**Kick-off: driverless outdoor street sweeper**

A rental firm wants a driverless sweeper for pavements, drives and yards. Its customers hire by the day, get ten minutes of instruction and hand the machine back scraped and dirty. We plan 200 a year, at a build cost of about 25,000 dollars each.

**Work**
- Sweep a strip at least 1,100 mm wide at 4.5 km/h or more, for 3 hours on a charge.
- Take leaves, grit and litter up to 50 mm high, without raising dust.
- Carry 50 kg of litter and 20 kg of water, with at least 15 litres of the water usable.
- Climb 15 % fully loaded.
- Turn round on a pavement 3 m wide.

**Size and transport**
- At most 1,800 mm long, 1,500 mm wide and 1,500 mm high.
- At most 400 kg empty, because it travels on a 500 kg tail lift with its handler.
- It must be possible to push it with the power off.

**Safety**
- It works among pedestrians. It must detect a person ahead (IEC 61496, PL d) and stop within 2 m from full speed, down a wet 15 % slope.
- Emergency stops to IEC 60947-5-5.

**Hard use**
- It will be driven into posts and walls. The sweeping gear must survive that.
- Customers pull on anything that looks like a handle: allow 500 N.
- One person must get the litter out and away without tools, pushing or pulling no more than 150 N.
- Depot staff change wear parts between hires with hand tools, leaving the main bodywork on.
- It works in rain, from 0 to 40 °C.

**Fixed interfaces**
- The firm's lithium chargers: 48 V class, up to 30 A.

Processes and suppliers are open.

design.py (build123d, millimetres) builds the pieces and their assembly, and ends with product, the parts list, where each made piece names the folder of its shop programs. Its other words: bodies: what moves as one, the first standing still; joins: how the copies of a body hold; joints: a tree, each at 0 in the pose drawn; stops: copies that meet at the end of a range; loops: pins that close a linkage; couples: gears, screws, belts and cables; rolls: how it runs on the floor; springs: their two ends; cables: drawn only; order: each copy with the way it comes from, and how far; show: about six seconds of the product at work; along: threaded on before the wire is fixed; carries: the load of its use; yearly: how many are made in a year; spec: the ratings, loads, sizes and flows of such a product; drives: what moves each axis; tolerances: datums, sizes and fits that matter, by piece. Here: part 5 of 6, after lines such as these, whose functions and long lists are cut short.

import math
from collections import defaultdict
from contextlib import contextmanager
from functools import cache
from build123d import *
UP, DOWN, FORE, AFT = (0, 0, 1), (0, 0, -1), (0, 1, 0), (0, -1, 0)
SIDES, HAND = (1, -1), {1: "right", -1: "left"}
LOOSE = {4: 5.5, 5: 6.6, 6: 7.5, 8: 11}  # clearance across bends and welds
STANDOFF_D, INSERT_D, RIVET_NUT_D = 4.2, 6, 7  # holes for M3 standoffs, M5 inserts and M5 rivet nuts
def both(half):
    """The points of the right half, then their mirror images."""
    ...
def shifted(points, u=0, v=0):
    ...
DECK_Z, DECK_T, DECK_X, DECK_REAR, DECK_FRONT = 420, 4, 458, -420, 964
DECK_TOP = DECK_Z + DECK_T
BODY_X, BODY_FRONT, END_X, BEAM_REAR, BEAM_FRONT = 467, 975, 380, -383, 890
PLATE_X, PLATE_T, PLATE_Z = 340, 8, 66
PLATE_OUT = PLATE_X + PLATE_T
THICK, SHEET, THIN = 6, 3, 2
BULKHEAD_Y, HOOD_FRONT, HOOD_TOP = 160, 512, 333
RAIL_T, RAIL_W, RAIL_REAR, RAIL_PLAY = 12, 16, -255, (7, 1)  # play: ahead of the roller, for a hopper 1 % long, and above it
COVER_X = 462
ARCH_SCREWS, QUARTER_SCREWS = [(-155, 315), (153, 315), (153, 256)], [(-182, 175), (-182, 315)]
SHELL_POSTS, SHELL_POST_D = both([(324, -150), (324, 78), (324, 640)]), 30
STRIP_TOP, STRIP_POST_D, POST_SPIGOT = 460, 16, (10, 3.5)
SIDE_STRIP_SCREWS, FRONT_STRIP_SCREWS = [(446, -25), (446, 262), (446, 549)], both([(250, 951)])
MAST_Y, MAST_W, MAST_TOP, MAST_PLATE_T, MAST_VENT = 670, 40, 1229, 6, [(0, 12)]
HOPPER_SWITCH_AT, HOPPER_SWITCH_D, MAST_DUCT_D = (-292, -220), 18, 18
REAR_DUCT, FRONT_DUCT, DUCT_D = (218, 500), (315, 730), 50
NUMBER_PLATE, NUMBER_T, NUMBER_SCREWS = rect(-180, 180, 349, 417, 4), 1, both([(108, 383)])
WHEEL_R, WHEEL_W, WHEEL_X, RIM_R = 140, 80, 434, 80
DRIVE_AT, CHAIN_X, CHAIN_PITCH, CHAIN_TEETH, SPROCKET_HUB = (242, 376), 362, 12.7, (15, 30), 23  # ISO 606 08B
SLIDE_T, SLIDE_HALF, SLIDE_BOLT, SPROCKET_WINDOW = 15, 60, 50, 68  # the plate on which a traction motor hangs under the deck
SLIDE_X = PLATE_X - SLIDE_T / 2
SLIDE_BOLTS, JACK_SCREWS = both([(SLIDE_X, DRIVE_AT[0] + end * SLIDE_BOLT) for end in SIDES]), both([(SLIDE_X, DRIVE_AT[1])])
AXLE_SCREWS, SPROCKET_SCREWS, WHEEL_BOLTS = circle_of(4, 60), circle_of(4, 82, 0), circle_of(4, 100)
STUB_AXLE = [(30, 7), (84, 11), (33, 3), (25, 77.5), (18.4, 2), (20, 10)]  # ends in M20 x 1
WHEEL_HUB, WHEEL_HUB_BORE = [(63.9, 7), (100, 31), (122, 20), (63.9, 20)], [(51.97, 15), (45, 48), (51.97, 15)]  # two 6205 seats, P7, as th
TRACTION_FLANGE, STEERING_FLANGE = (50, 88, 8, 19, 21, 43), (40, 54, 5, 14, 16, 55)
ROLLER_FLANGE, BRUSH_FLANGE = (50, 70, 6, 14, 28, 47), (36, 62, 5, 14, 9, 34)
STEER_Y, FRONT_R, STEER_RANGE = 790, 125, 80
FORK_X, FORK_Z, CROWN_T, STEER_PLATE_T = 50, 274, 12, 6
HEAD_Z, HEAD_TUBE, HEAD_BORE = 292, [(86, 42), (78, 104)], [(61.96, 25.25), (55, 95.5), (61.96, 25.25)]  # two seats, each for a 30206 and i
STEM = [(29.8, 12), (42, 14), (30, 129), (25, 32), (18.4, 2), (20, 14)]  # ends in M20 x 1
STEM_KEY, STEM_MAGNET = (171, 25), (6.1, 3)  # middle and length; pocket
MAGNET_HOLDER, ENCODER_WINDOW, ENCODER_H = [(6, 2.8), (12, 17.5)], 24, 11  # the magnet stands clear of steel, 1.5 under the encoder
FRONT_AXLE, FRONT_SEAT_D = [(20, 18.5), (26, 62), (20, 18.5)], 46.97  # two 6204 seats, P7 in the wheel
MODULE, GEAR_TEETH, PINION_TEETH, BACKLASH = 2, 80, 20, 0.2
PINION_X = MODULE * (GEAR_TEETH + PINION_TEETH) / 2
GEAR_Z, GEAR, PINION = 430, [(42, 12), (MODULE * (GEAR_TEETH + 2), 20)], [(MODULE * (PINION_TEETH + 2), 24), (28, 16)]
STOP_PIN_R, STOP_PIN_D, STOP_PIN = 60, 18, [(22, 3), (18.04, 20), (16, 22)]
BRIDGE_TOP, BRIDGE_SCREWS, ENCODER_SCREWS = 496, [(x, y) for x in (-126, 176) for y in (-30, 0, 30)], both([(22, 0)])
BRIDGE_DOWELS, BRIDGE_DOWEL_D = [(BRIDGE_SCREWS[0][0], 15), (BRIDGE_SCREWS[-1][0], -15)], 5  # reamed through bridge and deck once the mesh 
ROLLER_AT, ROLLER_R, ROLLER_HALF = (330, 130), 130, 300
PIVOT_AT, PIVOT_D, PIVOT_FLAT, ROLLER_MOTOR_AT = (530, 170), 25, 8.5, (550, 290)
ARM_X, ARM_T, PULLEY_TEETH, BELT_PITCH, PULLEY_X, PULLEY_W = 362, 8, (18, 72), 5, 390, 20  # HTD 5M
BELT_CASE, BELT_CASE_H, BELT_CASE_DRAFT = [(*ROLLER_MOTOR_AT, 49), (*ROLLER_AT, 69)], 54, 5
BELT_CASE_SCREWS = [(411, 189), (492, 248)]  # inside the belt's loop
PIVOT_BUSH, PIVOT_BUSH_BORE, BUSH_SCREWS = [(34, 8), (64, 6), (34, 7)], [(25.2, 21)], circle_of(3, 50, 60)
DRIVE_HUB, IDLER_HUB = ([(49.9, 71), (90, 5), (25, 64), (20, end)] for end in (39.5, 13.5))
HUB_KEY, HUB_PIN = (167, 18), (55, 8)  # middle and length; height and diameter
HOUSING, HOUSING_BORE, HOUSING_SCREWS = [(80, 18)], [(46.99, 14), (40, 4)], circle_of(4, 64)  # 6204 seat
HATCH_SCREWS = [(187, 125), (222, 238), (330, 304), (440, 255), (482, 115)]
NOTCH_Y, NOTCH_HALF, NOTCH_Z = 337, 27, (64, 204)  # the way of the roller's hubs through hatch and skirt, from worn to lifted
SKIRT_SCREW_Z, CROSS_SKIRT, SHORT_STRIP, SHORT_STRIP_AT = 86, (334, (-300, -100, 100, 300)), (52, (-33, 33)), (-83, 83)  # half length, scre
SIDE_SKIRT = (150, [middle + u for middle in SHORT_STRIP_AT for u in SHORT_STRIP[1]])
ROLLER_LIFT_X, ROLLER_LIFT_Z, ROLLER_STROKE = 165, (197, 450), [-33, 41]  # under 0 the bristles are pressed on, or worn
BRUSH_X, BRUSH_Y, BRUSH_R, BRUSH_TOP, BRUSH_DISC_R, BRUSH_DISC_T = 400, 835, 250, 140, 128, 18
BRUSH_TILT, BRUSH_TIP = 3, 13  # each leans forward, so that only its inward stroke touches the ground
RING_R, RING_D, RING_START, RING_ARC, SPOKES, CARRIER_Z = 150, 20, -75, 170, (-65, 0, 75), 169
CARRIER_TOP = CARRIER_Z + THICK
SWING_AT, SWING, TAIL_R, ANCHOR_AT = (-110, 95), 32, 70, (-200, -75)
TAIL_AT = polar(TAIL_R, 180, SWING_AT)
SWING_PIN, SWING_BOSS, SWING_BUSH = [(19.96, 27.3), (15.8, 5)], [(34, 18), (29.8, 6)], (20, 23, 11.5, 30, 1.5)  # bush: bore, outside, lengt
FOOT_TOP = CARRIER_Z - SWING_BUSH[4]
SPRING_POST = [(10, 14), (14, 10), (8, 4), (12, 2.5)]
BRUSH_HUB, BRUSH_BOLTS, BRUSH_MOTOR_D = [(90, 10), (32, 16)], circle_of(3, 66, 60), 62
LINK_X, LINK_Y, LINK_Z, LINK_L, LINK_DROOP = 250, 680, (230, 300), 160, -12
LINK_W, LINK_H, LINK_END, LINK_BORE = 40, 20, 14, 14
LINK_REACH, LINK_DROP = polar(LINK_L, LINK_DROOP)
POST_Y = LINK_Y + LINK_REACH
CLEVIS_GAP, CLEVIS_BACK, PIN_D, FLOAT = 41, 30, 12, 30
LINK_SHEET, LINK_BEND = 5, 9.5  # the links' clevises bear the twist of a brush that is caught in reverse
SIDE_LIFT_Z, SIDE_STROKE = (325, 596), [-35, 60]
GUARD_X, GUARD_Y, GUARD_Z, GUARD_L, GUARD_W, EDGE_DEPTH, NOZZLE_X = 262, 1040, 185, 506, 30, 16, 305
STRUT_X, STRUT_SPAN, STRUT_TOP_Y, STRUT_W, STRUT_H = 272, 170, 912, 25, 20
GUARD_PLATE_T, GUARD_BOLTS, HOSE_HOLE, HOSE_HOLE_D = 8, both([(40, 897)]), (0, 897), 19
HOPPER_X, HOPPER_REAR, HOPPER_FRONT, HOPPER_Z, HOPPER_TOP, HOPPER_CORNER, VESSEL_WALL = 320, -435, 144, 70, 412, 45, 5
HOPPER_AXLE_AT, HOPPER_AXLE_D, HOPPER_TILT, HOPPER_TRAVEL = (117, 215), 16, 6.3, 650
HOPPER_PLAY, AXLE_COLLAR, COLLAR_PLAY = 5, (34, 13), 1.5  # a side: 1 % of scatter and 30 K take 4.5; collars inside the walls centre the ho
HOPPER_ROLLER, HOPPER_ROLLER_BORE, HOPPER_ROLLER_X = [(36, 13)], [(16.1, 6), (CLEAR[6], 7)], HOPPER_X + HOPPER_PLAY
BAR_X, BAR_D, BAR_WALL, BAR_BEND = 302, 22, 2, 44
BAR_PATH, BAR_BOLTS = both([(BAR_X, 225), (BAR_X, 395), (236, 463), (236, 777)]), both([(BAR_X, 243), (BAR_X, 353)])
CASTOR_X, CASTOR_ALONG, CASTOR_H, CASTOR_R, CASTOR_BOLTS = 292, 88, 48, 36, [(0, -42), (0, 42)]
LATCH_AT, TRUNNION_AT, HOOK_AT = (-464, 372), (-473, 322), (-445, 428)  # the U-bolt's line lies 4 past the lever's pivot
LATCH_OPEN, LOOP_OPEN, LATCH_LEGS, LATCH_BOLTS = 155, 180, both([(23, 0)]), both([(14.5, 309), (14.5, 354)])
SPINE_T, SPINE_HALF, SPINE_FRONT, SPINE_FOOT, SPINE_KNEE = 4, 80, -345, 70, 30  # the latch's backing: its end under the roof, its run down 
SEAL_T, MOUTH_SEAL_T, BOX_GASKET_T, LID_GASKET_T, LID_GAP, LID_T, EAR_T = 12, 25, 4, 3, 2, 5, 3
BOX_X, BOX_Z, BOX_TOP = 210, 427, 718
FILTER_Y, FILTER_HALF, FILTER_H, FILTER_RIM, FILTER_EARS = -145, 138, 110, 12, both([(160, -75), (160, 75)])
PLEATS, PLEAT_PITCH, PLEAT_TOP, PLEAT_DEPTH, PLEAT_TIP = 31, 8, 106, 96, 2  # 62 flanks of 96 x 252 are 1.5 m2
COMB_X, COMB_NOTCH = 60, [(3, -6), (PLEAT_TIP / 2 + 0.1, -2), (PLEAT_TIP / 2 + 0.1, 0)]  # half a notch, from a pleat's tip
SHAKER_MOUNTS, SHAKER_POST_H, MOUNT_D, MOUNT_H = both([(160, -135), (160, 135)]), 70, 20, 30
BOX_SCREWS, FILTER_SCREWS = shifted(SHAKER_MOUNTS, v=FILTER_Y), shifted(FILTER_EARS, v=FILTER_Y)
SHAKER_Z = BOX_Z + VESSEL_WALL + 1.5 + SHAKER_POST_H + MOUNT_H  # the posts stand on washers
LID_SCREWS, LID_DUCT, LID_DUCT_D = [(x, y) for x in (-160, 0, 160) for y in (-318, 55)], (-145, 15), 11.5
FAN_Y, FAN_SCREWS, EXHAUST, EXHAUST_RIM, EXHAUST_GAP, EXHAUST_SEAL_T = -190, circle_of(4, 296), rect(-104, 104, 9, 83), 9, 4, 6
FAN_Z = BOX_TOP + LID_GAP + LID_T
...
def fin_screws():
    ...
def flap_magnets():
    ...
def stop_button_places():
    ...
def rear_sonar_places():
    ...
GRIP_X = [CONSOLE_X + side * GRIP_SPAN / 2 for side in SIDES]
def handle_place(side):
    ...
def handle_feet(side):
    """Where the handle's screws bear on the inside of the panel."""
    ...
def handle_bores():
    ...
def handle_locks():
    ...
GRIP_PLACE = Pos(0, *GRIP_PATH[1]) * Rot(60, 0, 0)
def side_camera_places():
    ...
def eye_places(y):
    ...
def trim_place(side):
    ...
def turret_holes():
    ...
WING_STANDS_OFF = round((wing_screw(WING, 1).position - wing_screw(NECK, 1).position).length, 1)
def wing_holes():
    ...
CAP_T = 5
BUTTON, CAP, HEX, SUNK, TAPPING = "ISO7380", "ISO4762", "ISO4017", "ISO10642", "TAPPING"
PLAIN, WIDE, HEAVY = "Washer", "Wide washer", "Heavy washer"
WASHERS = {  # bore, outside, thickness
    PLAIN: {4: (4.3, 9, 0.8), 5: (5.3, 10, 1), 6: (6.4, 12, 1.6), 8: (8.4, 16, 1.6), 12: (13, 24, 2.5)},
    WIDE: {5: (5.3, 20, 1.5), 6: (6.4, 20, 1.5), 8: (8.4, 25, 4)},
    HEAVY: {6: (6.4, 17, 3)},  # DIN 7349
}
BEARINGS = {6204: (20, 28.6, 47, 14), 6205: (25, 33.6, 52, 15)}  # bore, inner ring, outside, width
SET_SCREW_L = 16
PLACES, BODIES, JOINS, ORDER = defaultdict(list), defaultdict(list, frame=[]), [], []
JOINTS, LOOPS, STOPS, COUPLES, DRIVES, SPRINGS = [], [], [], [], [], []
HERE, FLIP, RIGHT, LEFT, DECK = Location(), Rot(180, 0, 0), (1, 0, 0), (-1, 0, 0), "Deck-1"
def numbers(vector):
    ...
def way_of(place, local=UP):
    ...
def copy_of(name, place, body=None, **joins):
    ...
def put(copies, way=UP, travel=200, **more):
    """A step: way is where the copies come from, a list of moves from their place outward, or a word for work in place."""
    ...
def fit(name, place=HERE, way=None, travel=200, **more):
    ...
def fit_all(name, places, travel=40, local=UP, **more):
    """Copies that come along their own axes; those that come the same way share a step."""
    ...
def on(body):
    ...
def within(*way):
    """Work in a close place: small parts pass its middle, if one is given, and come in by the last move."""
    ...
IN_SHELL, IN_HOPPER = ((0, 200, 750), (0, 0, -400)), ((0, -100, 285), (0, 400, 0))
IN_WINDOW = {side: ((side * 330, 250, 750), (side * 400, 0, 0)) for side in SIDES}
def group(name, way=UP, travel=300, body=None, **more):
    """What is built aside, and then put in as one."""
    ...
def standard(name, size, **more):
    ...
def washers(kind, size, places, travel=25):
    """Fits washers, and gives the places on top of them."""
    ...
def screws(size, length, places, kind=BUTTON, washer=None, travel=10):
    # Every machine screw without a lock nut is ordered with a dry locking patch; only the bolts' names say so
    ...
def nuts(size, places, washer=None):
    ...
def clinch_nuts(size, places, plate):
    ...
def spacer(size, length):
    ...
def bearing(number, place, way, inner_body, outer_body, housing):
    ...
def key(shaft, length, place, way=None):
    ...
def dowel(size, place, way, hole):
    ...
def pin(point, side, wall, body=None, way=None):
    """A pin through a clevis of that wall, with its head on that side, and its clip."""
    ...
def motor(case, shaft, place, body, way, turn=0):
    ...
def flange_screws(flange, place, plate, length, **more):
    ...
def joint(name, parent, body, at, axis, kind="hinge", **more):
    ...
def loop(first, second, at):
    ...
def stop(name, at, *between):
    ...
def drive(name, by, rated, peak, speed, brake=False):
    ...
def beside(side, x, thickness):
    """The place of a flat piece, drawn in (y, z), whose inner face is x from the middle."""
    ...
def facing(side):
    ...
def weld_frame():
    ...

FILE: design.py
def fit_traction(side):
    wheel, shaft, out = f"{HAND[side]} wheel", f"{HAND[side]} drive shaft", (side, 0, 0)
    face, hub_place, hub_length = outward(side, PLATE_X - SLIDE_T, DRIVE_AT), outward(side, CHAIN_X, (0, WHEEL_R)), length_of(WHEEL_HUB)
    end = face * Pos(0, 0, TRACTION_FLANGE[4] + SPROCKET_HUB)
    with group(f"{HAND[side]} traction drive", [(0, 0, -0.5), (-62 * side, 0, 0), (0, 230.5, 0), (0, 102.5, -102.5), (0, 0, -300)]):  # along the hood's slope, under the cross beam
        fit("Motor slide", seat(face.position, out, (0, side, 0)))
        unit = motor("Traction motor", "Traction shaft", face, shaft, (-side, 0, 0))
        flange_screws(TRACTION_FLANGE, face, SLIDE_T, 25, kind=SUNK)
        with on(shaft):
            small = fit("Drive sprocket", end * FLIP, out)
            screws(8, 16, [end], HEX, WIDE)
    # The jack screw pushes the slide forward to tighten the chain, and the two bolts then clamp it to the deck.
    screws(8, 20, seats([bolt for bolt in SLIDE_BOLTS if side * bolt[0] > 0], "z", DECK_TOP), HEX, WIDE)
    screws(6, 35, seats([(side * SLIDE_X, DRIVE_AT[1])], "y", DRIVE_AT[0] - SLIDE_HALF - 35, -1), CAP)
    stub = outward(side, PLATE_OUT - STUB_AXLE[0][1], (0, WHEEL_R))
    fit("Stub axle", stub)
    screws(8, 20, around(stub, AXLE_SCREWS, length_of(STUB_AXLE[:2])), SUNK)
    with group(f"{HAND[side]} hub", out, body=wheel):
        hub = fit("Wheel hub", hub_place)
        large = fit("Wheel sprocket", hub_place, (-side, 0, 0))
        screws(6, 20, around(hub_place, SPROCKET_SCREWS, flip=True), SUNK)
        bearing(6205, hub_place, (-side, 0, 0), "frame", wheel, hub)
        fit("Hub spacer", hub_place * Pos(0, 0, BEARINGS[6205][3]), body="frame")
        bearing(6205, hub_place * Pos(0, 0, hub_length - BEARINGS[6205][3]), out, "frame", wheel, hub)
    fit("Bearing locknut", hub_place * Pos(0, 0, hub_length))
    with on(wheel):
        centre = outward(side, WHEEL_X, (0, WHEEL_R))
        put([copy_of("Rear rim", centre), copy_of("Rear tyre", centre)], out)
        screws(10, 20, around(centre, WHEEL_BOLTS, -9), HEX)
    chain = fit("Chain", Pos(side * (CHAIN_X + 3.5), 0, 0), "opened")
    joint(wheel, "frame", wheel, centre.position, LEFT)
    joint(shaft, "frame", shaft, face.position, LEFT)
    COUPLES.append({"follows": shaft, "drive": wheel, "between": [small, large], "belt": chain})
    drive(wheel, unit, 66, 150, 600, brake=True)


def fit_steering():
    def on_axis(z):
        return Pos(0, STEER_Y, z)

    for place in (on_axis(HEAD_Z + HEAD_BORE[0][1]) * FLIP, on_axis(HEAD_Z + length_of(HEAD_BORE[:2]))):
        put([copy_of("Taper bearing cone", place, "fork"), copy_of("Taper bearing cup", place, press="Head tube-1")], way_of(place), 300)
    fit("Head seal", on_axis(HEAD_Z) * FLIP, travel=300, press="Head tube-1")  # it runs on the stem's collar, and the upper one on the gear's hub
    with on("fork"):
        with group("fork", DOWN, 450):
            crown = fit("Fork crown", on_axis(FORK_Z))
            stem = fit("Steering stem", on_axis(FORK_Z), weld=crown)  # a fillet of 4 round the collar, short of the seal, and a seam from below
            for side in SIDES:
                fit("Fork leg", beside(side, FORK_X, PLATE_T) * Pos(STEER_Y, FRONT_R), DOWN, weld=crown)
        key(STEM[3][0], STEM_KEY[1], on_axis(FORK_Z), [(8, 0, 0), (0, 0, 200)])
        fit("Head seal", on_axis(HEAD_Z + length_of(HEAD_TUBE)), body="frame", press="Head tube-1")
        gear = fit("Steering gear", on_axis(GEAR_Z))
        fit("Stop pin", Pos(0, STEER_Y + STOP_PIN_R, GEAR_Z + length_of(GEAR) + STOP_PIN[0][1]) * FLIP, UP, press=gear)
        fit("Bearing locknut", on_axis(GEAR_Z + length_of(GEAR)))
        tip = on_axis(FORK_Z + length_of(STEM) - MAGNET_HOLDER[0][1])
        holder = fit("Magnet holder", tip, glue=stem)
        fit("Encoder magnet", tip * Pos(0, 0, length_of(MAGNET_HOLDER) - STEM_MAGNET[1]), glue=holder)
        centre = outward(1, 0, (STEER_Y, FRONT_R))
        with group("front wheel", DOWN):
            rim, _ = put([copy_of(name, centre, "front wheel") for name in ("Front rim", "Front tyre")])
            bearing(6204, outward(-1, FRONT_AXLE[1][1] / 2, (STEER_Y, FRONT_R)), LEFT, "fork", "front wheel", rim)
            fit("Front axle", centre * Pos(0, 0, -length_of(FRONT_AXLE) / 2))
            bearing(6204, outward(1, FRONT_AXLE[1][1] / 2, (STEER_Y, FRONT_R)), RIGHT, "fork", "front wheel", rim)
            fit_all(spacer(20, 5), [outward(side, FORK_X - 5, (STEER_Y, FRONT_R)) for side in SIDES])
        screws(10, 25, [outward(side, FORK_X + PLATE_T, (STEER_Y, FRONT_R)) for side in SIDES], HEX)
    face, mesh = seat((PINION_X, STEER_Y, BRIDGE_TOP), DOWN), 180 / PINION_TEETH
    low = Pos(PINION_X, STEER_Y, BRIDGE_TOP - STEERING_FLANGE[4] - length_of(PINION))
    with group("steering drive", UP, 400):
        fit("Steering bridge", on_axis(DECK_TOP))
        unit = motor("Steering motor", "Steering shaft", face, "pinion", UP, -mesh)
        flange_screws(STEERING_FLANGE, face, THICK, 16)
        with on("pinion"):
            pinion = fit("Steering pinion", low * Rot(0, 0, mesh), DOWN)
            screws(5, 16, [low * FLIP], washer=WIDE)
        fit("Steering encoder", on_axis(BRIDGE_TOP) * FLIP, UP)
        screws(4, 12, around(on_axis(BRIDGE_TOP - THICK), ENCODER_SCREWS, flip=True))
    for place in around(on_axis(DECK_Z), BRIDGE_DOWELS):
        dowel(f"{BRIDGE_DOWEL_D}x10", place, UP, DECK)
    screws(6, 16, around(on_axis(DECK_TOP + THICK), BRIDGE_SCREWS), HEX, PLAIN)
    joint("steering", "frame", "fork", (0, STEER_Y, HEAD_Z), UP, range=[-STEER_RANGE, STEER_RANGE])  # the servo's limits; the stop pin meets the deck 5 degrees further on
    joint("pinion", "frame", "pinion", face.position, UP)
    joint("front wheel", "fork", "front wheel", centre.position, LEFT)
    COUPLES.append({"follows": "pinion", "drive": "steering", "ratio": -GEAR_TEETH / PINION_TEETH, "between": [pinion, gear]})
    drive("steering", unit, 105, 200, 90)


def fit_lift(name, top, foot, lifted_body, side, stroke, way, wall, turn=HERE):
    """An actuator between a bracket of the frame and what it lifts; its rod goes that way to lift."""
    case, rod = f"{name} case", f"{name} rod"
    unit = put([copy_of("Lift actuator", Pos(top) * turn, case), copy_of("Lift rod", Pos(foot), rod)], UP, 400)
    pin(top, -side, SHEET)
    pin(foot, -side, wall, lifted_body, [(-110 * side, 0, 0), (0, 0, -400)])
    joint(case, "frame", case, top, RIGHT)
    joint(name, case, rod, foot, way, "slide", range=stroke)
    loop(rod, lifted_body, foot)
    drive(name, unit, 1000, 1500, 15, brake=True)


def fit_skirt(name, strip, skirt, place, strips_at=(0,)):
    """A rubber skirt under its strips; place lies on the face that carries them."""
    flipped = way_of(place, FORE).Z < 0
    for piece_name, u, start, thickness in ((name, 0, 0, SHEET), *((strip, u, SHEET, THIN) for u in strips_at)):
        fit(piece_name, place * Pos(u, 0, start + thickness * flipped) * Rot(180 * flipped, 0, 0), DOWN)
    screws(6, 12, around(place, [(u, 0) for u in skirt[1]], SHEET + THIN))


def fit_roller():
    arm, outer = "roller arm", ARM_X + ARM_T
    for name, y in (("Cross skirt", BULKHEAD_Y + DECK_T), ("Front skirt", HOOD_FRONT)):
        fit_skirt(name, "Cross skirt strip", CROSS_SKIRT, seat((0, y, SKIRT_SCREW_Z), FORE))
    with group("pivot shaft", [(0, 60, 0), (0, 0, -300)], body=arm):
        shaft = fit("Pivot shaft", Pos(0, *PIVOT_AT))
        for side in (-1, 1):
            fit("Lift lever", Pos(ROLLER_LIFT_X + side * (CLEVIS_GAP + SHEET) / 2, *PIVOT_AT), RIGHT, 300, weld=shaft)
    hubs = {side: outward(side, ROLLER_HALF + 1 - DRIVE_HUB[0][1], ROLLER_AT) for side in SIDES}
    with group("roller", DOWN, body="roller"):
        fit("Roller brush", outward(1, 0, ROLLER_AT))
        for side, name in zip(SIDES, ("Roller idler hub", "Roller drive hub")):
            with group(name.lower(), (side, 0, 0)):
                hub = fit(name, hubs[side])
                dowel("8x70", hubs[side] * seat((-35, 0, HUB_PIN[0]), RIGHT), FORE, hub)
    for side, name in zip(SIDES, ("Idler arm", "Drive arm")):
        out, bush, housing_place = (side, 0, 0), outward(side, PLATE_X, PIVOT_AT), outward(side, outer, ROLLER_AT)
        fit("Pivot bush", bush)
        screws(6, 12, around(bush, BUSH_SCREWS, length_of(PIVOT_BUSH[:2])))
        with group(f"{HAND[side]} hatch", out):
            hatch = fit("Tunnel hatch", beside(side, PLATE_OUT, SHEET))
            clinch_nuts(6, [outward(side, PLATE_OUT, centre) * FLIP for centre in SIDE_SKIRT_NUTS], hatch)
        screws(6, 10, [outward(side, PLATE_OUT + SHEET, centre) for centre in HATCH_SCREWS])
        fit_skirt("Side skirt", "Side skirt strip", SIDE_SKIRT, outward(side, PLATE_OUT + SHEET, (NOTCH_Y, SKIRT_SCREW_Z)), SHORT_STRIP_AT)
        with on(arm):
            fit(name, beside(side, ARM_X, ARM_T), [(50 * side, 0, 0), (0, 0, -400)])
            screws(8, 16, [outward(side, outer, PIVOT_AT)], HEX, WIDE)
            with group(f"{HAND[side]} roller bearing", out):
                housing = fit("Bearing housing", housing_place)
                bearing(6204, housing_place, (-side, 0, 0), "roller", arm, housing)
            screws(6, 25, around(housing_place, HOUSING_SCREWS, length_of(HOUSING)))
    face = outward(-1, ARM_X, ROLLER_MOTOR_AT)
    with on(arm):
        with group("roller motor", [(78, 0, 0), (0, 45, 0), (0, 0, -400)]):
            unit = motor("Roller motor", "Roller motor shaft", face, "roller motor shaft", RIGHT)
            with on("roller motor shaft"):
                small = fit("Motor pulley", outward(-1, PULLEY_X, ROLLER_MOTOR_AT))
                screws(5, 16, [outward(-1, PULLEY_X + PULLEY_W, ROLLER_MOTOR_AT)], washer=WIDE)
        flange_screws(ROLLER_FLANGE, face, ARM_T, 20, washer=HEAVY)
    with on("roller"):
        key(DRIVE_HUB[-1][0], HUB_KEY[1], hubs[-1])
        large = fit("Roller pulley", outward(-1, PULLEY_X, ROLLER_AT))
        screws(8, 16, [outward(-1, PULLEY_X + PULLEY_W, ROLLER_AT), outward(1, outer + BEARINGS[6204][3], ROLLER_AT)], HEX, WIDE)
    belt = fit("Roller belt", Pos(-PULLEY_X - PULLEY_W / 2, 0, 0), "wound", body=arm)  # endless, and looped over the pulleys while the motor is slack
    with on(arm):
        fit_all(spacer(6, BELT_CASE_H - PANEL_T), [outward(-1, outer, centre) for centre in BELT_CASE_SCREWS], 60)
        fit("Belt case", Pos(-outer, 0, 0), LEFT)
        screws(6, 60, [outward(-1, outer + BELT_CASE_H, centre) for centre in BELT_CASE_SCREWS])
    joint(arm, "frame", arm, (0, *PIVOT_AT), LEFT)
    joint("roller", arm, "roller", (0, *ROLLER_AT), RIGHT)  # against the wheels: it throws forward, up and over its top
    joint("roller motor shaft", arm, "roller motor shaft", face.position, RIGHT)
    COUPLES.append({"follows": "roller motor shaft", "drive": "roller", "between": [small, large], "belt": belt})
    drive("roller", unit, 12, 30, 3600)
    foot, top = ((ROLLER_LIFT_X, LINK_Y, z) for z in ROLLER_LIFT_Z)
    fit_lift("roller lift", top, foot, arm, 1, ROLLER_STROKE, DOWN, SHEET)


def fit_lamp(name, place, screw_places, length):
    with group(f"{name.lower()} {len(PLACES[name]) + 1}", way_of(place), 60):
        lens = fit(name, place)
        fit("Lamp board", place * Pos(0, 0, LAMP_LEDGE - BOARD_T), way_of(place, DOWN), 30, glue=lens)  # potted in clear silicone, which isn't drawn
    screws(2.9, length, screw_places, TAPPING)


def fit_apron():
    with group("apron", FORE):
        apron = fit("Front apron")
        fit("Ultrasonic sensor", on_apron(0, APRON_SONAR_Z), press=apron)
        for side in SIDES:
            lamp = on_apron(side * HEADLAMP_X, HEADLAMP_Z)
            fit_lamp("Headlamp lens", lamp, around(lamp, both([(HEADLAMP_SCREW, 0)]), -PANEL_T, True), 9.5)
    for side in SIDES:
        plate_place, middle = Pos(side * STRUT_X, 0, APRON_Z - GUARD_PLATE_T), Pos(side * GUARD_X, GUARD_Y, GUARD_Z)
        nozzle = Pos(side * NOZZLE_X, GUARD_Y, GUARD_Z)
        with group(f"{HAND[side]} guard", DOWN):
            plate = fit("Guard plate", plate_place)
            struts = [fit("Guard strut", plate_place * Pos(end * STRUT_SPAN / 2, STRUT_TOP_Y, 0) * Rot(-STRUT_SLOPE, 0, 0), DOWN, weld=plate) for end in SIDES]
            bar = fit("Guard bar", middle * facing(side), FORE, weld=struts)
            fit_all("Tube plug", [middle * outward(end, GUARD_L / 2, (0, 0)) for end in SIDES], press=bar)
            fit("Safety edge", middle * Pos(0, GUARD_W / 2, 0), FORE, glue=bar)
            fit("Spray nozzle", nozzle * FLIP * Pos(0, 0, GUARD_W / 2))
            nuts(8, lifted([nozzle], GUARD_W / 2))
            fit_all(spacer(8, PANEL_T), around(plate_place, GUARD_BOLTS, GUARD_PLATE_T))
        screws(8, 20, around(plate_place, GUARD_BOLTS, flip=True), HEX)
        fit_all("Hose grommet", around(plate_place, [HOSE_HOLE], flip=True), snap=f"Guard bracket-{SIDES.index(side) + 1}")


def brush_axis(side):
    return Pos(side * BRUSH_X, BRUSH_Y, CARRIER_TOP) * Rot(-BRUSH_TILT, 0, 0) * Pos(0, 0, -CARRIER_TOP)


def fit_side_brush(side):
    hand, x, centre = HAND[side], side * LINK_X, brush_axis(side)
    carrier, swing, brush = f"{hand} carrier", f"{hand} swing", f"{hand} brush"
    face, up = centre * Pos(0, 0, CARRIER_TOP) * FLIP, way_of(centre)
    links = dict(zip((f"{hand} lower link", f"{hand} upper link"), LINK_Z))

    def at(point, z):
        return centre * Pos(side * point[0], point[1], z)

    def laid(z, thickness=0):
        """A flat piece of the right side is turned over for the left."""
        return centre * Pos(0, 0, z + thickness * (side < 0)) * Rot(0, 90 - 90 * side, 0)

    with group(carrier, DOWN, 400, carrier):
        foot = fit("Carrier foot", laid(FOOT_TOP - THICK, THICK))
        post = fit("Carrier post", Pos(x, POST_Y, 0) * facing(-1), weld=foot)
        fit("Spring post", relief_posts(side)[1], weld=post)
        boss = fit("Swing boss", at(SWING_AT, FOOT_TOP - length_of(SWING_BOSS)), -up, weld=foot)
        fit("Spring post", at(ANCHOR_AT, FOOT_TOP - SPRING_POST[0][1]), weld=foot)
        fit_all("Swing bush", [at(SWING_AT, FOOT_TOP), at(SWING_AT, FOOT_TOP - length_of(SWING_BOSS)) * FLIP], press=boss)
        pivot = at(SWING_AT, CARRIER_Z - SWING_PIN[0][1])
        with on(swing):
            with group(swing, up):
                plate = fit("Brush carrier", laid(CARRIER_Z, THICK))
                fit("Brush ring", laid(CARRIER_Z - RING_D / 2) * Rot(0, 0, RING_START + RING_ARC / 2), -up, weld=plate)
                fit("Swing pin", pivot, -up, weld=plate)
                tail = fit("Spring post", at(TAIL_AT, CARRIER_TOP - SPRING_POST[0][1]), weld=plate)
                unit = motor("Brush motor", "Brush shaft", face, brush, up)
                flange_screws(BRUSH_FLANGE, face, THICK, 16)
                with on(brush):
                    fit("Brush hub", centre * Pos(0, 0, BRUSH_TOP), -up)
                    screws(5, 16, [centre * Pos(0, 0, BRUSH_TOP) * FLIP], washer=WIDE)
            screws(8, 16, [pivot * FLIP], HEX, WIDE)
        fixed, pulled = ((centre * Pos(hook)).position for hook in spring_hooks(side))
        spring = fit("Swing spring", seat(fixed, pulled - fixed), (-side, 0, 0), 100)
        for link, z in links.items():
            place = Pos(x, LINK_Y, z) * Rot(LINK_DROOP, 0, 0)
            with group(link, AFT, body=link):
                bar = fit("Brush link", place)
                fit_all("Link bush", [place * outward(end, -LINK_W / 2, (y, 0)) for y in (0, LINK_L) for end in SIDES], 60, DOWN, press=bar)
            pin((x, POST_Y, z + LINK_DROP), side, LINK_SHEET)
    for link, z in links.items():
        pin((x, LINK_Y, z), side, LINK_SHEET)
        joint(link, "frame", link, (x, LINK_Y, z), RIGHT)
    lower, upper = links
    joint(carrier, lower, carrier, (x, POST_Y, LINK_Z[0] + LINK_DROP), RIGHT)
    loop(upper, carrier, (x, POST_Y, LINK_Z[1] + LINK_DROP))
    rod_end, top = ((x, POST_Y, z) for z in SIDE_LIFT_Z)
    fit_lift(f"{hand} lift", top, rod_end, carrier, side, SIDE_STROKE, UP, LINK_SHEET, facing(-1))
    high, low = relief_hooks(side)
    relief = fit("Relief spring", seat(high, low - high), [(-15 * side, 0, 0), (0, 90, 0), (-60 * side, 0, 0), (0, 0, -400)])
    SPRINGS.append({"copy": relief, "from": ["frame", numbers(high)], "to": [carrier, numbers(low)]})
    with on(brush):
        fit("Side brush", centre, -up)
        screws(8, 30, around(centre, BRUSH_BOLTS, BRUSH_TOP - BRUSH_DISC_T, True), HEX, PLAIN)
    joint(swing, carrier, swing, pivot.position, -up * side, range=[0, SWING])
    stop(swing, 0, tail, foot)
    stop(swing, SWING, tail, foot)
    SPRINGS.append({"copy": spring, "from": [carrier, numbers(fixed)], "to": [swing, numbers(pulled)]})
    joint(brush, swing, brush, face.position, up * side)
    drive(brush, unit, 5, 12, 840)


def fit_unit(name, size, place):
    fit(name, place)
    screws(4, 8, around(place, ears(size), EAR_T))

def fit_filter():
    floor, shaker = BOX_Z + VESSEL_WALL, Pos(0, FILTER_Y, SHAKER_Z)
    fit("Filter box gasket", Pos(0, 0, DECK_TOP), UP, 900, glue=DECK)
    box = fit("Filter box", HERE, UP, 900)
    fit_all(spacer(6, floor - DECK_TOP), seats(BOX_SCREWS, "z", DECK_TOP))
    posts = washers(WIDE, 6, seats(BOX_SCREWS, "z", floor))
    fit_all("Shaker post", posts)
    fit_all("Shaker mount", lifted(posts, SHAKER_POST_H))
    fit_all("Insert", seats(LID_SCREWS + RECESS_TAB_SCREWS, "z", BOX_TOP), press=box)
    with group("shaker", UP, 900):
        frame = fit("Shaker frame", shaker)
        fit_all("Shaker comb", [Pos(side * COMB_X, FILTER_Y, DECK_Z + PLEAT_TOP) for side in SIDES], local=DOWN, weld=frame)
        fit_unit("Filter shaker", SHAKER, shaker * Pos(0, 0, DECK_T))
    screws(6, 12, around(shaker, SHAKER_MOUNTS, DECK_T))
    fit("Panel filter", Pos(0, FILTER_Y, DECK_Z), DOWN, 450)  # its own gasket is drawn as squeezed
    fit_all("Thumb screw", seats(FILTER_SCREWS, "z", DECK_Z - EAR_T, -1))
    fit("Fan plate gasket", Pos(0, 0, BOX_TOP), UP, 600)
    fit_all(spacer(5, LID_GAP), seats(LID_SCREWS, "z", BOX_TOP))
    plate = fit("Fan plate", Pos(0, 0, FAN_Z - LID_T), UP, 600)
    fit("Lid grommet", Pos(*LID_DUCT, FAN_Z), snap=plate)
    screws(5, 12, seats(LID_SCREWS, "z", FAN_Z))


def fit_fan():
    place = Pos(0, FAN_Y, FAN_Z) * Rot(0, 0, -90)
    with group("fan", [(0, 45, 0), (0, 0, 600)]):
        unit = motor("Fan housing", "Fan impeller", place, "fan", UP)
        fit("Exhaust gasket", place * Location(station("x", FAN_REACH)), glue=unit[0])
    screws(5, 8, around(place, FAN_SCREWS, EAR_T))
    joint("fan", "frame", "fan", place.position, UP)
    drive("fan", unit, 0.6, 1.2, 18000)


def fit_water():
    place = Pos(TANK_X, TANK_Y, DECK_TOP)
    with group("tank", UP, 900):
        tank = fit("Water tank", place)
        fit_all("Tank fitting", [place * port for port in seats(TANK_PORTS, "y", TANK_DEPTH / 2)], press=tank)  # rubber, pushed in past a barb
        fit_all("Overflow fitting", [place * port for port in tank_holes()[OVERFLOW_D]], press=tank)
    with group("strap", UP, 900):
        strap = fit("Tank strap", place)
        fit("Tank pad", place * Pos(0, 0, TANK_H + PAD_GAP) * FLIP, travel=300, glue=strap)
        for side in SIDES:
            for pad in seats([(0, TANK_H / 4), (0, 3 * TANK_H / 4)], "y", side * STRAP_HALF, -side):
                fit("Tank side pad", place * pad, RIGHT, glue=strap)
    screws(6, 12, around(place, STRAP_SCREWS, THIN), washer=PLAIN)
    fit_unit("Water pump", PUMP, Pos(*PUMP_AT, DECK_TOP))
    with group("service bracket", UP, 900):
        fit("Service bracket", Pos(SERVICE_X, 0, DECK_TOP))
        for name, port in zip(SERVICE_PORTS, seats(SERVICE_PORTS.values(), "x", SERVICE_X, -1)):
            fit(name, port)
            fit("Socket nut", port * FLIP * Pos(0, 0, THICK))
    screws(6, 16, seats(SERVICE_SCREWS, "z", DECK_TOP + THICK), HEX, PLAIN)


BOARD_Z, REAR_HUB = SHELF_TOP - SHEET + 8, seat((0, RECESS_Y + THIN, REAR_HUB_Z), FORE)
BATTERY_PLACE = Pos(0, BATTERY_Y, BATTERY_Z)


def fit_tray():
    studs = around(BATTERY_PLACE, [(-x, y) for x, y in BATTERY_BOLTS])
    with group("tray", UP, 900):
        tray = fit("Battery tray", Pos(0, BATTERY_Y, DECK_TOP))
        clinch_nuts(6, around(BATTERY_PLACE, both(BATTERY_BOLTS), -SHEET, True), tray)
        fit_all(spacer(6, 4.5), studs)
        screws(6, 16, lifted(studs, 4.5), HEX, WIDE)
    screws(6, 12, seats(shifted(TRAY_BOLTS, v=BATTERY_Y), "z", DECK_TOP + SHEET), washer=PLAIN)


def fit_case():
    # Its feet are bedded on butyl tape, and the reliefs in its corners filled; these aren't drawn
    with group("case", UP, 900):
        case = fit("Electronics case")
        clinch_nuts(6, [outward(side, SHELF_X - THIN, at) * FLIP for side in SIDES for at in CASE_LID_SCREWS[1::2]], case)
        for entry in ENTRIES:
            fit("Cable entry", entry_place(*entry))
            screws(4, 8, around(entry_place(*entry), ENTRY_SCREWS, -THIN, True))
        fit_all("Air inlet", seats([AIR_INLET_AT], "y", CASE_Y[1]), snap=case)
        fit_all("Air outlet", seats([AIR_OUTLET_AT], "y", CASE_Y[0], -1), snap=case)
        fit("Antenna", Pos(*ANTENNA_AT, CASE_TOP))
        fit("Button nut", Pos(*ANTENNA_AT, CASE_TOP - THIN) * FLIP)
    screws(4, 12, seats(CASE_SCREWS, "z", SHELF_TOP + THIN), washer=PLAIN)
    fit("Shelf stay", HERE, [(0, 0, 160), (0, -60, 0), (0, 0, 600)])
    screws(4, 12, seats(STAY_SCREWS, "z", SHELF_TOP + THIN + DECK_T), washer=PLAIN)
    screws(5, 50, seats(STAY_BOLTS, "y", MAST_Y + MAST_W / 2), washer=WIDE)
    for side in SIDES:
        sleeves = [outward(side, SHELF_X, at) for at in CASE_LID_SCREWS]
        with group(f"{HAND[side]} lid", [(20 * side, 0, 0), (0, 0, 600)]):
            lid = fit("Case lid", beside(side, SHELF_X + CASE_LID_GAP, THIN))
            fit("Case gasket", beside(side, SHELF_X + CASE_LID_GAP - MAT_T, MAT_T), (-side, 0, 0), glue=lid)
            fit_all(spacer(6, CASE_LID_GAP), sleeves, local=DOWN)
        screws(6, 16, lifted(sleeves, CASE_LID_GAP + THIN), washer=PLAIN)


def fit_nose_rail():
    place, (_, width, height) = Pos(0, NOSE_RAIL_Y, NOSE_RAIL_Z), NOSE_RAIL
    with group("nose rail", UP, 600):
        rail = fit("Nose rail", place)
        fit_all("Rivet nut", seats(CASE_FAN_SCREWS, "y", LINER_Y - PLATE_T), crimp=rail)
        for name, (size, x) in NOSE_UNITS.items():
            unit = place * Pos(x, 0, height / 2)
            fit(name, unit)
            screws(4, 12, around(unit, ears(size), EAR_T))
            nuts(4, around(unit, ears(size), -THIN, True))
    screws(5, 10, [place * screw for screw in seats(NOSE_RAIL_SCREWS, "y", width / 2 - THIN, -1)], washer=PLAIN, travel=40)


def fit_electrics():
    fit_tray()
    with group("electronics", UP, 900):
        shelf = fit("Electronics shelf", Pos(0, 0, DECK_TOP))
        clinch_nuts(4, seats(SHELF_NUTS, "z", SHELF_TOP - SHEET, -1), shelf)
        clinch_nuts(6, [outward(side, SHELF_X - SHEET, at) * FLIP for side in SIDES for at in CASE_LID_SCREWS[::2]], shelf)
        fit_all("Standoff", seats(shifted(BOARD_HOLES, *BOARD_AT), "z", SHELF_TOP - SHEET), local=DOWN, press=shelf)
        fit("Shelf grommet", Pos(*REAR_DUCT, SHELF_TOP), snap=shelf)
        fit("Controller board", Pos(*BOARD_AT, BOARD_Z))
        screws(3, 6, seats(shifted(BOARD_HOLES, *BOARD_AT), "z", BOARD_Z + BOARD_T))
        for name, (size, centres) in UNITS.items():
            for place in seats(centres, "z", SHELF_TOP):
                fit_unit(name, size, place)
    screws(6, 12, seats(SHELF_SCREWS, "z", DECK_TOP + SHEET), washer=PLAIN)
    fit_case()
    hub_screws = ears(SENSOR_HUB)
    with group("recess", UP, 900):
        plate = fit("Recess plate", Pos(0, RECESS_Y, 0))
        fit("Recess arch", Pos(0, RECESS_Y, 0), AFT, weld=plate)
        fit("Ultrasonic sensor", seats([RECESS_SONAR_AT], "y", RECESS_Y, -1)[0], press=plate)
        fit("Sensor hub", REAR_HUB)
        screws(4, 12, around(REAR_HUB, hub_screws, -THIN, True))
        nuts(4, around(REAR_HUB, hub_screws, EAR_T))
    screws(5, 50, seats(RECESS_SCREWS, "y", DECK_REAR, -1))
    nuts(5, seats(RECESS_SCREWS, "y", RECESS_Y + THIN), PLAIN)
    screws(5, 8, seats(RECESS_TAB_SCREWS, "z", BOX_TOP + THIN), washer=PLAIN)


def fit_flank(side):
    hand, out, skin = HAND[side], (side, 0, 0), COVER_X + THIN
    door, lock = f"{hand} door", f"{hand} lock"

    def handed(name):
        return name if side > 0 else f"Left {name.lower()}"

    fit(handed("Side strip"), HERE, UP, 900)
    screws(6, 10, seats([(side * x, y) for x, y in SIDE_STRIP_SCREWS], "z", STRIP_TOP))
    fit("Arch panel", beside(side, COVER_X, THIN), out)
    fit(handed("Rear quarter"), HERE, out)
    screws(4, 8, [outward(side, skin, centre) for centre in ARCH_SCREWS + QUARTER_SCREWS])
    for z in HINGE_Z:
        place = Pos(side * HINGE_AT[0], HINGE_AT[1], z) * Rot(0, 90 - 90 * side, 0)
        base, _ = put([copy_of("Hinge base", place), copy_of("Hinge leaf", place, door)], out)
        screws(4, 8, [place * screw for screw in seats(HINGE_FIXED_SCREWS, "y", -4)])
    barrel = seat((side * skin, *LOCK_AT), out, UP)
    with on(door):
        with group(door, [(0, 0, -20), (100 * side, 0, 0)]):
            panel = fit(handed("Roller door"), Pos(side * skin, 0, 0))
            unit = put([copy_of("Lock body", barrel), copy_of("Lock barrel", barrel, lock)], out)
            fit("Lock nut", barrel * FLIP * Pos(0, 0, PANEL_T))
            with on(lock):
                fit("Lock cam", barrel, (-side, 0, 0))
                screws(4, 8, [barrel * FLIP * Pos(0, 0, 10.5)], washer=PLAIN)
        screws(4, 8, [outward(side, skin, centre) for centre in DOOR_SCREWS])
    joint(door, "frame", door, place.position, (0, 0, -side), range=[0, 90], after={lock: 90})
    joint(lock, door, lock, barrel.position, RIGHT, range=[0, 90], holds_by=unit)  # by the lock's own detent, which isn't drawn
    stop(door, 0, panel, f"Stop tab-{SIDES.index(side) + 1}")
    stop(door, 90, panel, base)


def pod_place(side, end):
    return Pos(side * POD_X, (BEAM_FRONT if end > 0 else BEAM_REAR) + end * POD_FROM_BEAM, 0) * facing(end)


def weld_pod(side, end, beam):
    place = pod_place(side, end)
    flip = HERE if side == end else Pos(0, 0, SHEET) * Rot(0, 180, 0)
    with group(f"pod {len(PLACES['Pod plate']) // 2 + 1}", (0, end, 0)):
        cover = fit("Pod cover" if side == end else "Mirrored pod cover", place, weld=beam)
        for name, z in (("Guide plate", GUIDE_Z - SHEET), ("Guide plate", GUIDE_Z + GUIDE_GAP), ("Pod plate", SENSOR_Z - SHEET), ("Pod plate", POD_TOP - SHEET)):
            fit(name, place * Pos(0, 0, z) * flip, UP, weld=[cover, DECK] if z == SENSOR_Z - SHEET else cover)


def fit_pod(side, end):
    name, place, mouth = f"{'front' if end > 0 else 'rear'} {HAND[side]}", pod_place(side, end), (side, end, 0)
    foot = place * Pos(0, 0, SENSOR_Z - SHEET - length_of(GUIDE_SLEEVE))
    fit("Guide roller", place * Pos(0, 0, GUIDE_Z + WELD_PLAY), mouth, body=f"{name} guide")
    fit("Guide sleeve", foot, DOWN, 80)
    fit("Corner sensor", place * Pos(0, 0, SENSOR_Z), mouth)
    screws(6, 70, [foot * FLIP], CAP, PLAIN)
    joint(f"{name} guide", "frame", f"{name} guide", (place * Pos(0, 0, GUIDE_Z)).position, UP)


def fit_turret():
    trims, bosses = [trim_place(side) for side in SIDES], turret_holes()[RIVET_NUT_D]
    with group("turret", UP, 400):
        turret = fit("Turret")
        fit_all("Rivet nut", bosses, crimp=turret)
        fit_all("Turret trim", trims, 100, glue=turret)
        screws(4, 12, lifted(trims, THIN))
        with within((0, 0, -300)):
            nuts(4, from_inside(trims, TURRET_WALL + 0.25))
    fin = fit("Turret fin", HERE, UP, 400)
    screws(5, 20, lifted(turret_screws() + fin_screws(), PANEL_T))
    with within(*IN_SHELL):
        nuts(5, from_inside(turret_screws() + fin_screws()), WIDE)
    fit("Turret wing", glue=[fin, turret])
    for boss in bosses:
        fit(spacer(5, int(WING_STANDS_OFF) - PANEL_T), boss, [way_of(boss) * 0.5 + Vector(DOWN) * 35, way_of(boss) * 200])
    screws(5, 25, wing_holes()[LOOSE[5]])
    guard = fit("Camera guard", glue=turret)
    fit("Camera", seat((0, *REAR_CAMERA_AT), AFT), AFT, 400, glue=guard)
    visor = fit("Visor", HERE, FORE, glue=turret)
    fit_all("Camera", side_camera_places(), 100, glue=visor)
    pane = fit("Visor pane", Pos(0, PANE_Y, 0), FORE, glue=visor)
    fit_all("Eye camera", eye_places(PANE_Y + SHEET), 100, glue=pane)
    fit_all("Light sensor", seats([LIGHT_SENSOR_AT], "y", PANE_Y + SHEET), 100, glue=pane)


def fit_shell():
    # Turret, fin, console, lamps and side panels are bedded on butyl tape against rain, which isn't drawn
    with group("shell", UP, 900):
        shell = fit("Shell")
        fit_all("Insert", panel_screws(1) + panel_screws(-1), press=shell)
        catches = screws(5, 12, lifted(flap_magnets(), -MAGNET_T), SUNK)
        fit_all("Ultrasonic sensor", rear_sonar_places(), press=shell)
        fit_all("Stop button", stop_button_places(), 60)
        field = console_place() * Pos(0, 0, CONSOLE[2] - PANEL_T)
        with group("console", way_of(field)):
            console = fit("Console", console_place())
            fit_all("Insert", around(console_place(), CONSOLE_SCREWS, flip=True), press=console)
        fit("Display", field * Pos(0, 24, 0), glue=console)
        put([copy_of("Keypad", field * Pos(0, -24, 0), glue=console), copy_of("Mode knob", field * Pos(-65, -24, 2.5))], way_of(field))
        with within(*IN_SHELL):
            nuts(5, from_inside(flap_magnets()), WIDE)
            fit_all("Button nut", from_inside(stop_button_places(), SHELL_WALL + 0.04))
            screws(5, 12, from_inside(console_screws()), washer=PLAIN)
            for side, x in zip(SIDES, GRIP_X):
                fit_lamp("Rear lamp lens", rear_lamp_place(side), from_inside(rear_lamp_screws(side), SHELL_WALL + 0.12), 13)
                fit("Rear grip", Pos(x, 0, 0) * GRIP_PLACE, (0, -1, 1))
                screws(6, 16, from_inside(grip_screws(x), SHELL_WALL + 0.08), washer=PLAIN)
        fit_turret()
    for side in SIDES:
        with within(*IN_WINDOW[side]):
            posts = seats([post for post in SHELL_POSTS if side * post[0] > 0], "z", SHELL_Z)
            fit_all(spacer(8, SHELL_WALL), posts)
            screws(8, 20, lifted(posts, SHELL_WALL), HEX, WIDE)
    top, floor, rim = Pos(0, LIDAR_Y, PEDESTAL_Z), PEDESTAL_BORE[0][1], length_of(PEDESTAL)
    with group("pedestal"):
        pedestal = fit("Lidar pedestal", top)
        for place in around(top, LIDAR_PINS, PEDESTAL[0][1]):
            dowel("4x12", place, UP, pedestal)
        fit("Pedestal collar", top * Pos(0, 0, PEDESTAL[0][1]) * FLIP, glue=pedestal)
    screws(5, 40, around(top, PEDESTAL_SCREWS, floor), SUNK)
    fit("Lidar", top * Pos(0, 0, floor))
    fit_all("Cap post", around(top, CAP_SCREWS, rim), 100)
    with group("cap"):
        cap = fit("Lidar cap", top * Pos(0, 0, rim + CAP_POST[1]))
        fit("Lidar pad", top * Pos(0, 0, rim + CAP_POST[1]) * FLIP, glue=cap)
    screws(4, 12, around(top, CAP_SCREWS, rim + CAP_POST[1] + CAP_T))
    fit("Case fan", Pos(0, LINER_Y - MAT_T, 0), FORE)
    screws(5, 12, seats(CASE_FAN_SCREWS, "y", LINER_Y - MAT_T), washer=PLAIN)
    fit("Battery", BATTERY_PLACE, RIGHT, 800)
    screws(6, 14, around(BATTERY_PLACE, BATTERY_BOLTS, BATTERY_FOOT_T), HEX, PLAIN)
    with group("nose", FORE):
        liner = fit("Nose liner")
        fit("Nose panel", Pos(0, LINER_Y + PANEL_T, 0), FORE, glue=liner)
        fit_all("Grille mat", seats([(x, GRILLE_Z[1]) for x in GRILLE_X], "y", LINER_Y, -1), glue=liner)
        for name, centre, centres in (("Light bar", (0, LIGHT_BAR_Z), LIGHT_BAR_SCREWS), ("Radar", RADAR_AT, RADAR_SCREWS)):
            place, = seats([centre], "y", LINER_Y + PANEL_T)
            fit(name, place)
            screws(4, 12, around(place, centres, -PANEL_T, True), washer=PLAIN)
    screws(5, 12, seats(LINER_SCREWS, "y", LINER_Y + PANEL_T), washer=PLAIN)
    for side, name in zip(SIDES, ("Side panel", "Left side panel")):
        grooves = [(handle_place(side) * bore * Pos(0, 0, -HANDLE_LOCK_Z)).position for bore in handle_bores()]
        for groove in grooves:
            outside, inside = (seat((side * (UPRIGHT_X + face * GUARD_W / 2), groove.Y, groove.Z), (side * face, 0, 0)) for face in SIDES)
            with group(f"handle pin {len(PLACES['Handle pin']) + 1}", (side, 0, 0)):
                fit("Handle pin", seat(groove, (-side, 0, 0)) * Pos(0, 0, -HANDLE_PIN[0][1] - HANDLE_PIN[1][1] / 2))
                fit_all("Plain nut", lifted([outside], WASHERS[PLAIN][12][2]), 100, DOWN)
                fit_all(standard("Washer M12", "ISO7089 M12"), [outside], 100, DOWN)
            with within(*IN_WINDOW[side]):
                nuts(12, [inside], PLAIN)
        with group(f"{HAND[side]} panel", (side, 0, 0)):
            fit(name)
            fit("Side handle", handle_place(side))
            screws(6, 12, handle_feet(side), washer=WIDE)
        screws(5, 8, lifted(panel_screws(side), PANEL_T))
        fit_all("Set screw", lifted([handle_place(side) * lock for lock in handle_locks()], SET_SCREW_L + (HANDLE_PIN[1][0] - HANDLE[1]) / 2))
    with group("flap", LEFT, body="flap"):
        flap = fit("Service flap")
        magnets = fit_all("Flap magnet", lifted(flap_magnets(), -MAGNET_T), local=DOWN, glue=flap)
    joint("flap", "frame", "flap", flap_magnets()[0].position, LEFT, "slide", range=[0, 60], loose=True, holds_by=[magnets[0], catches[0]])  # a hand pulls it off its magnets


def fit_hopper():
    inside, pivot, hub = HOPPER_REAR + VESSEL_WALL, Pos(0, *LATCH_AT), (0, *HOPPER_AXLE_AT)
    trunnion = seat((0, *TRUNNION_AT), Vector(0, *HOOK_AT) - Vector(0, *TRUNNION_AT))
    with on("hopper"):
        with group("hopper", AFT, 700, turn={"at": list(hub), "axis": list(RIGHT), "angle": HOPPER_TILT}):
            hopper = fit("Hopper")
            bar = fit("Hopper bar", Pos(0, HOPPER_REAR - BAR_D / 2, 0), AFT)
            fit_all("Round plug", [seat((x, HOPPER_REAR - BAR_D / 2, z), DOWN) for x, z in (BAR_PATH[0], BAR_PATH[-1])], 200, press=bar)
            for side in SIDES:
                fit("Bar backing", Pos(side * BAR_BOLTS[0][0], inside, BAR_BOLT_Z) * Rot(0, 90 - 90 * side, 0), [(-150 * side, 160, 0), (0, 0, 400)])
            screws(6, 40, seats(BAR_BOLTS, "y", HOPPER_REAR - BAR_D, -1))
            fit("Latch spine", HERE, [(0, 200, 0), (0, 0, 400)])
            screws(5, 20, spine_bolts(), washer=PLAIN)
            for corner, place in zip(("rear right", "rear left", "front right", "front left"), castor_seats()):
                castor, axle = f"{corner} castor", place * seat((0, 0, CASTOR_H), RIGHT)
                put([copy_of("Castor fork", place), copy_of("Castor wheel", axle, castor)], way_of(place))
                screws(5, 20, around(place, CASTOR_BOLTS, EAR_T))
                joint(castor, "hopper", castor, axle.position, RIGHT)
            base, lever, *_ = put([copy_of("Latch base", pivot), copy_of("Latch lever", pivot, "latch"), copy_of("Latch grip", pivot, "latch"), copy_of("Latch trunnion", trunnion, "latch loop")], AFT)
            screws(5, 20, seats(LATCH_BOLTS, "y", HOPPER_REAR - EAR_T, -1))
            fit("Switch magnet", Pos(*HOPPER_SWITCH_AT, HOPPER_TOP))
            with within(*IN_HOPPER):
                nuts(8, seats([HOPPER_SWITCH_AT], "z", HOPPER_TOP - VESSEL_WALL, -1), PLAIN)
                nuts(6, seats(BAR_BOLTS, "y", inside + SHEET), PLAIN)
                nuts(5, from_inside(seats(LATCH_BOLTS, "y", HOPPER_REAR, -1) + spine_bolts(), VESSEL_WALL + SPINE_T))
                nuts(5, [bolt for place in castor_seats() for bolt in around(place, CASTOR_BOLTS, -VESSEL_WALL, True)], WIDE)
            with on("hopper axle"):
                with within(*IN_HOPPER):
                    collars = fit_all("Axle collar", [outward(side, HOPPER_X - VESSEL_WALL - COLLAR_PLAY, HOPPER_AXLE_AT) * FLIP for side in SIDES])
                fit("Hopper axle", Pos(hub), RIGHT, 700, clamp=collars)
                ends = [outward(side, HOPPER_ROLLER_X, HOPPER_AXLE_AT) for side in SIDES]
                roller, _ = fit_all("Hopper roller", ends)
                screws(6, 16, lifted(ends, length_of(HOPPER_ROLLER)), SUNK)
    with on("latch loop"):
        bolt_loop = fit("Latch loop", trunnion, [way_of(trunnion) * 30, (0, -200, 0)])
        nuts(6, around(trunnion, LATCH_LEGS, -6, True))
    unlatched = {"latch": LATCH_OPEN, "latch loop": LOOP_OPEN}
    joint("hopper", "frame", "hopper axle", hub, AFT, "slide", range=[-RAIL_PLAY[0], HOPPER_TRAVEL], after={**unlatched, "hopper tilt": HOPPER_TILT}, comes_out=True)  # the rollers turn as it goes
    joint("hopper tilt", "hopper axle", "hopper", hub, RIGHT, range=[0, HOPPER_TILT], after=unlatched, holds_by=[bolt_loop, "Latch keeper-1"])  # it ends with the rear castors on the ground
    # The lever lets the tail down in its first 125 degrees; the rest lifts the loop clear of the hook's lip, and only then is it swung back.
    joint("latch", "hopper", "latch", pivot.position, LEFT, range=[0, LATCH_OPEN], after={"latch loop": LOOP_OPEN}, holds_by=[base, lever])
    joint("latch loop", "latch", "latch loop", trunnion.position, RIGHT, slack=True)
    stop("hopper", -RAIL_PLAY[0], roller, "Hopper rail-1")
    stop("hopper tilt", 0, hopper, "Latch keeper-1")
    stop("latch", 0, lever, base)


def assemble():
    weld_frame()
    for side in SIDES:
        fit_traction(side)
    fit_roller()
    fit_steering()
    for side in SIDES:
        for end in SIDES:
            fit_pod(side, end)
    fit_apron()
    for side in SIDES:
        fit_side_brush(side)
    fit_unit("Sensor hub", SENSOR_HUB, Pos(*FRONT_HUB_AT, DECK_TOP))
    fit_nose_rail()
    fit_water()
    fit_filter()
    fit_electrics()
    fit_fan()
    fit("Front strip", HERE, UP, 900)
    screws(6, 10, seats(FRONT_STRIP_SCREWS, "z", STRIP_TOP))
    fit("Number plate", Pos(0, BODY_FRONT, 0), FORE)
    screws(5, 12, seats(NUMBER_SCREWS, "y", BODY_FRONT + NUMBER_T))
    for side in SIDES:
        fit_flank(side)
    fit_shell()
    fit_hopper()


# Harness. Leads end in plugs, hoses in clips, and all are tied every 200; these aren't drawn

CABLES = []
RED, BLUE, ORANGE = "#b02a20 plastic", "#3a78c0 plastic", "#d87a20 plastic"


def cable(d, *corners, finish=RUBBER, ends_on="frame"):
    """A cable through these corners, bent to 3.5 diameters; its last bend and its end move with a body."""
    points = [Vector(corner) for corner in corners]
    ways = [(b - a).normalized() for a, b in zip(points, points[1:])]
    through = [(points[0], ways[0])]
    for corner, before, after in zip(points[1:], ways, ways[1:]):
        reach = 3.5 * d * max(math.tan(math.radians(before.get_angle(after)) / 2), 0.4)
        through += [(corner - before * reach, before), (corner + after * reach, after)]
    through.append((points[-1], ways[-1]))
    CABLES.append({"d": d, "finish": finish, "through": [[ends_on if k >= len(through) - 3 else "frame", numbers(p), numbers(way)] for k, (p, way) in enumerate(through)]})


def lead(d, start, lane, *rest, **more):
    """A cable that rises from a socket, or from a list of first corners, to its lane above the shelf, and crosses there to its next corner."""
    first = start if isinstance(start, list) else [start]
    over = [(*tuple(point)[:2], lane) for point in (first[-1], rest[0])]
    cable(d, *first, *over, *rest[tuple(rest[0])[2] == lane:], **more)


def socket(name, along=0, k=0):
    (_, _, height), centres = UNITS[name]
    return centres[k][0] + along, centres[k][1], SHELF_TOP + height + 8


def plug(name, along=0):
    return BOARD_AT[0] + BOARD_PLUGS[name][0] + along, BOARD_AT[1] + BOARD_PLUGS[name][1], BOARD_Z + BOARD_T


FREE_WAYS = {entry: list(ENTRY_WAYS) for entry in ENTRIES}
FRONT_RIGHT, FRONT_LEFT, REAR_ENTRY = ENTRIES


def lead_out(d, start, entry, *rest, **more):
    """A cable that leaves the case by the next free way of that entry; a corner without a height keeps the way's."""
    way = entry_place(*entry) * Pos(FREE_WAYS[entry].pop(0))
    inside, outside = ((way * Pos(0, 0, z)).position for z in (-THIN - 4 * d, ENTRY[2] + 4 * d))
    cable(d, start, (*start[:2], inside.Z), inside, outside, *((*corner, inside.Z)[:3] for corner in rest), **more)


def hub_port(end, k):
    """The first corners of a lead from a socket of the rear or the front sensor hub, and its lane."""
    along, top = 26 * k - 117, SENSOR_HUB[2] + 8
    if end > 0:
        return (FRONT_HUB_AT[0] + along, FRONT_HUB_AT[1], DECK_TOP + top), 476 + k
    return [(REAR_HUB * Pos(along, 0, top + out)).position for out in (0, 26)], 890 + 2 * k


def nose_socket(name):
    """The last two corners of a lead to a unit on the nose rail."""
    size, x = NOSE_UNITS[name]
    return [(x, NOSE_RAIL_Y, NOSE_RAIL_Z + NOSE_RAIL[2] / 2 + size[2] + 8 + up) for up in (40, 0)]


def service_port(name, run, v=0):
    """The last two corners of a lead to a fitting behind the flap."""
    y, z = SERVICE_PORTS[name]
    return [(SERVICE_X + 26 + x, y + v, z) for x in (run, 0)]


def behind(place, depth, run=40):
    """The last two corners of a lead that reaches a fitting from behind."""
    return [(place * Pos(0, 0, -z)).position for z in (depth + run, depth)]


def front_duct(side, u, v, low):
    """Down past the shell's floor, and through the deck."""
    x, y = side * (FRONT_DUCT[0] + u), FRONT_DUCT[1] + v
    return [(x - side * 38, y), (x - side * 38, y, 505), (x, y, 450), (x, y, low)]


def shelf_way(name, z):
    return (*shifted([SHELF_WAYS[name]], *REAR_DUCT)[0], z)

def wire_power():
    block, (x, y, z) = "Distribution block", BATTERY_PLUG
    for d, way, step, lane, end, finish in ((8, "plus", -12, 832, socket("Main fuse", 25), RED), (8, "minus", 0, 842, socket(block, 23), RUBBER), (4, "data", 12, 876, socket("Computer", 5), BLUE)):
        under = shelf_way(way, z + step)
        lead(d, [(x, y + step, z + step), (x + 36, y + step, z + step), (x + 36, *under[1:]), under], lane, end, finish=finish)
    for start, run, v in ((socket("Main fuse", -28), 110, -5), (socket("Contactor", -30), 120, 5)):
        bend, end = service_port("Isolator switch", run, v)
        lead_out(8, start, FRONT_LEFT, bend[:2], bend, end, finish=RED)
    for d, start, v, finish in ((5, socket("Branch fuses", 24), 6, RED), (5, socket(block, 18), -6, RUBBER), (4, socket("Safety relay", -54), 0, RUBBER)):
        bend, end = service_port("Charging socket", 80, v)
        lead_out(d, start, FRONT_LEFT, (bend[0], 760), (*bend[:2], 750), bend, end, finish=finish)
    lead_out(4, socket("Converter", 10), FRONT_LEFT, (-150, 760), (-150, 885, 740), *service_port("Key switch", 110))
    lead(8, socket("Contactor", 30), 846, socket("Contactor", 30, 1), finish=RED)
    lead(8, socket("Contactor", 14, 1), 862, socket(block, 32), finish=RED)
    lead(8, socket("Contactor", -20), 876, socket("Branch fuses", -28), finish=RED)
    lead(5, socket("Branch fuses"), 820, socket("Converter", 60), finish=RED)
    lead(5, socket(block, -33), 826, socket("Converter", 50))
    for k in range(6):
        lead(7, socket(block, 14 - 7 * k), 817 + 8 * (k % 3), socket("Motor driver", 48, k), finish=RED)
    lead_out(5, socket(block, -27), REAR_ENTRY, (5, 0, FAN_Z + 104), (5, FAN_Y + 55, FAN_Z + 104), finish=RED)
    lead(5, socket(block, 28), 820, socket("Lift converter", 28), finish=RED)
    lead(5, socket("Lift converter", -28), 826, socket("Lift driver", -32), finish=ORANGE)
    for k, end in enumerate((socket("Computer", -85), plug("supply"), socket("Safety relay", -63))):
        lead(6, socket("Converter", 15 * k - 60), 836 + 7 * k, end, finish=ORANGE)
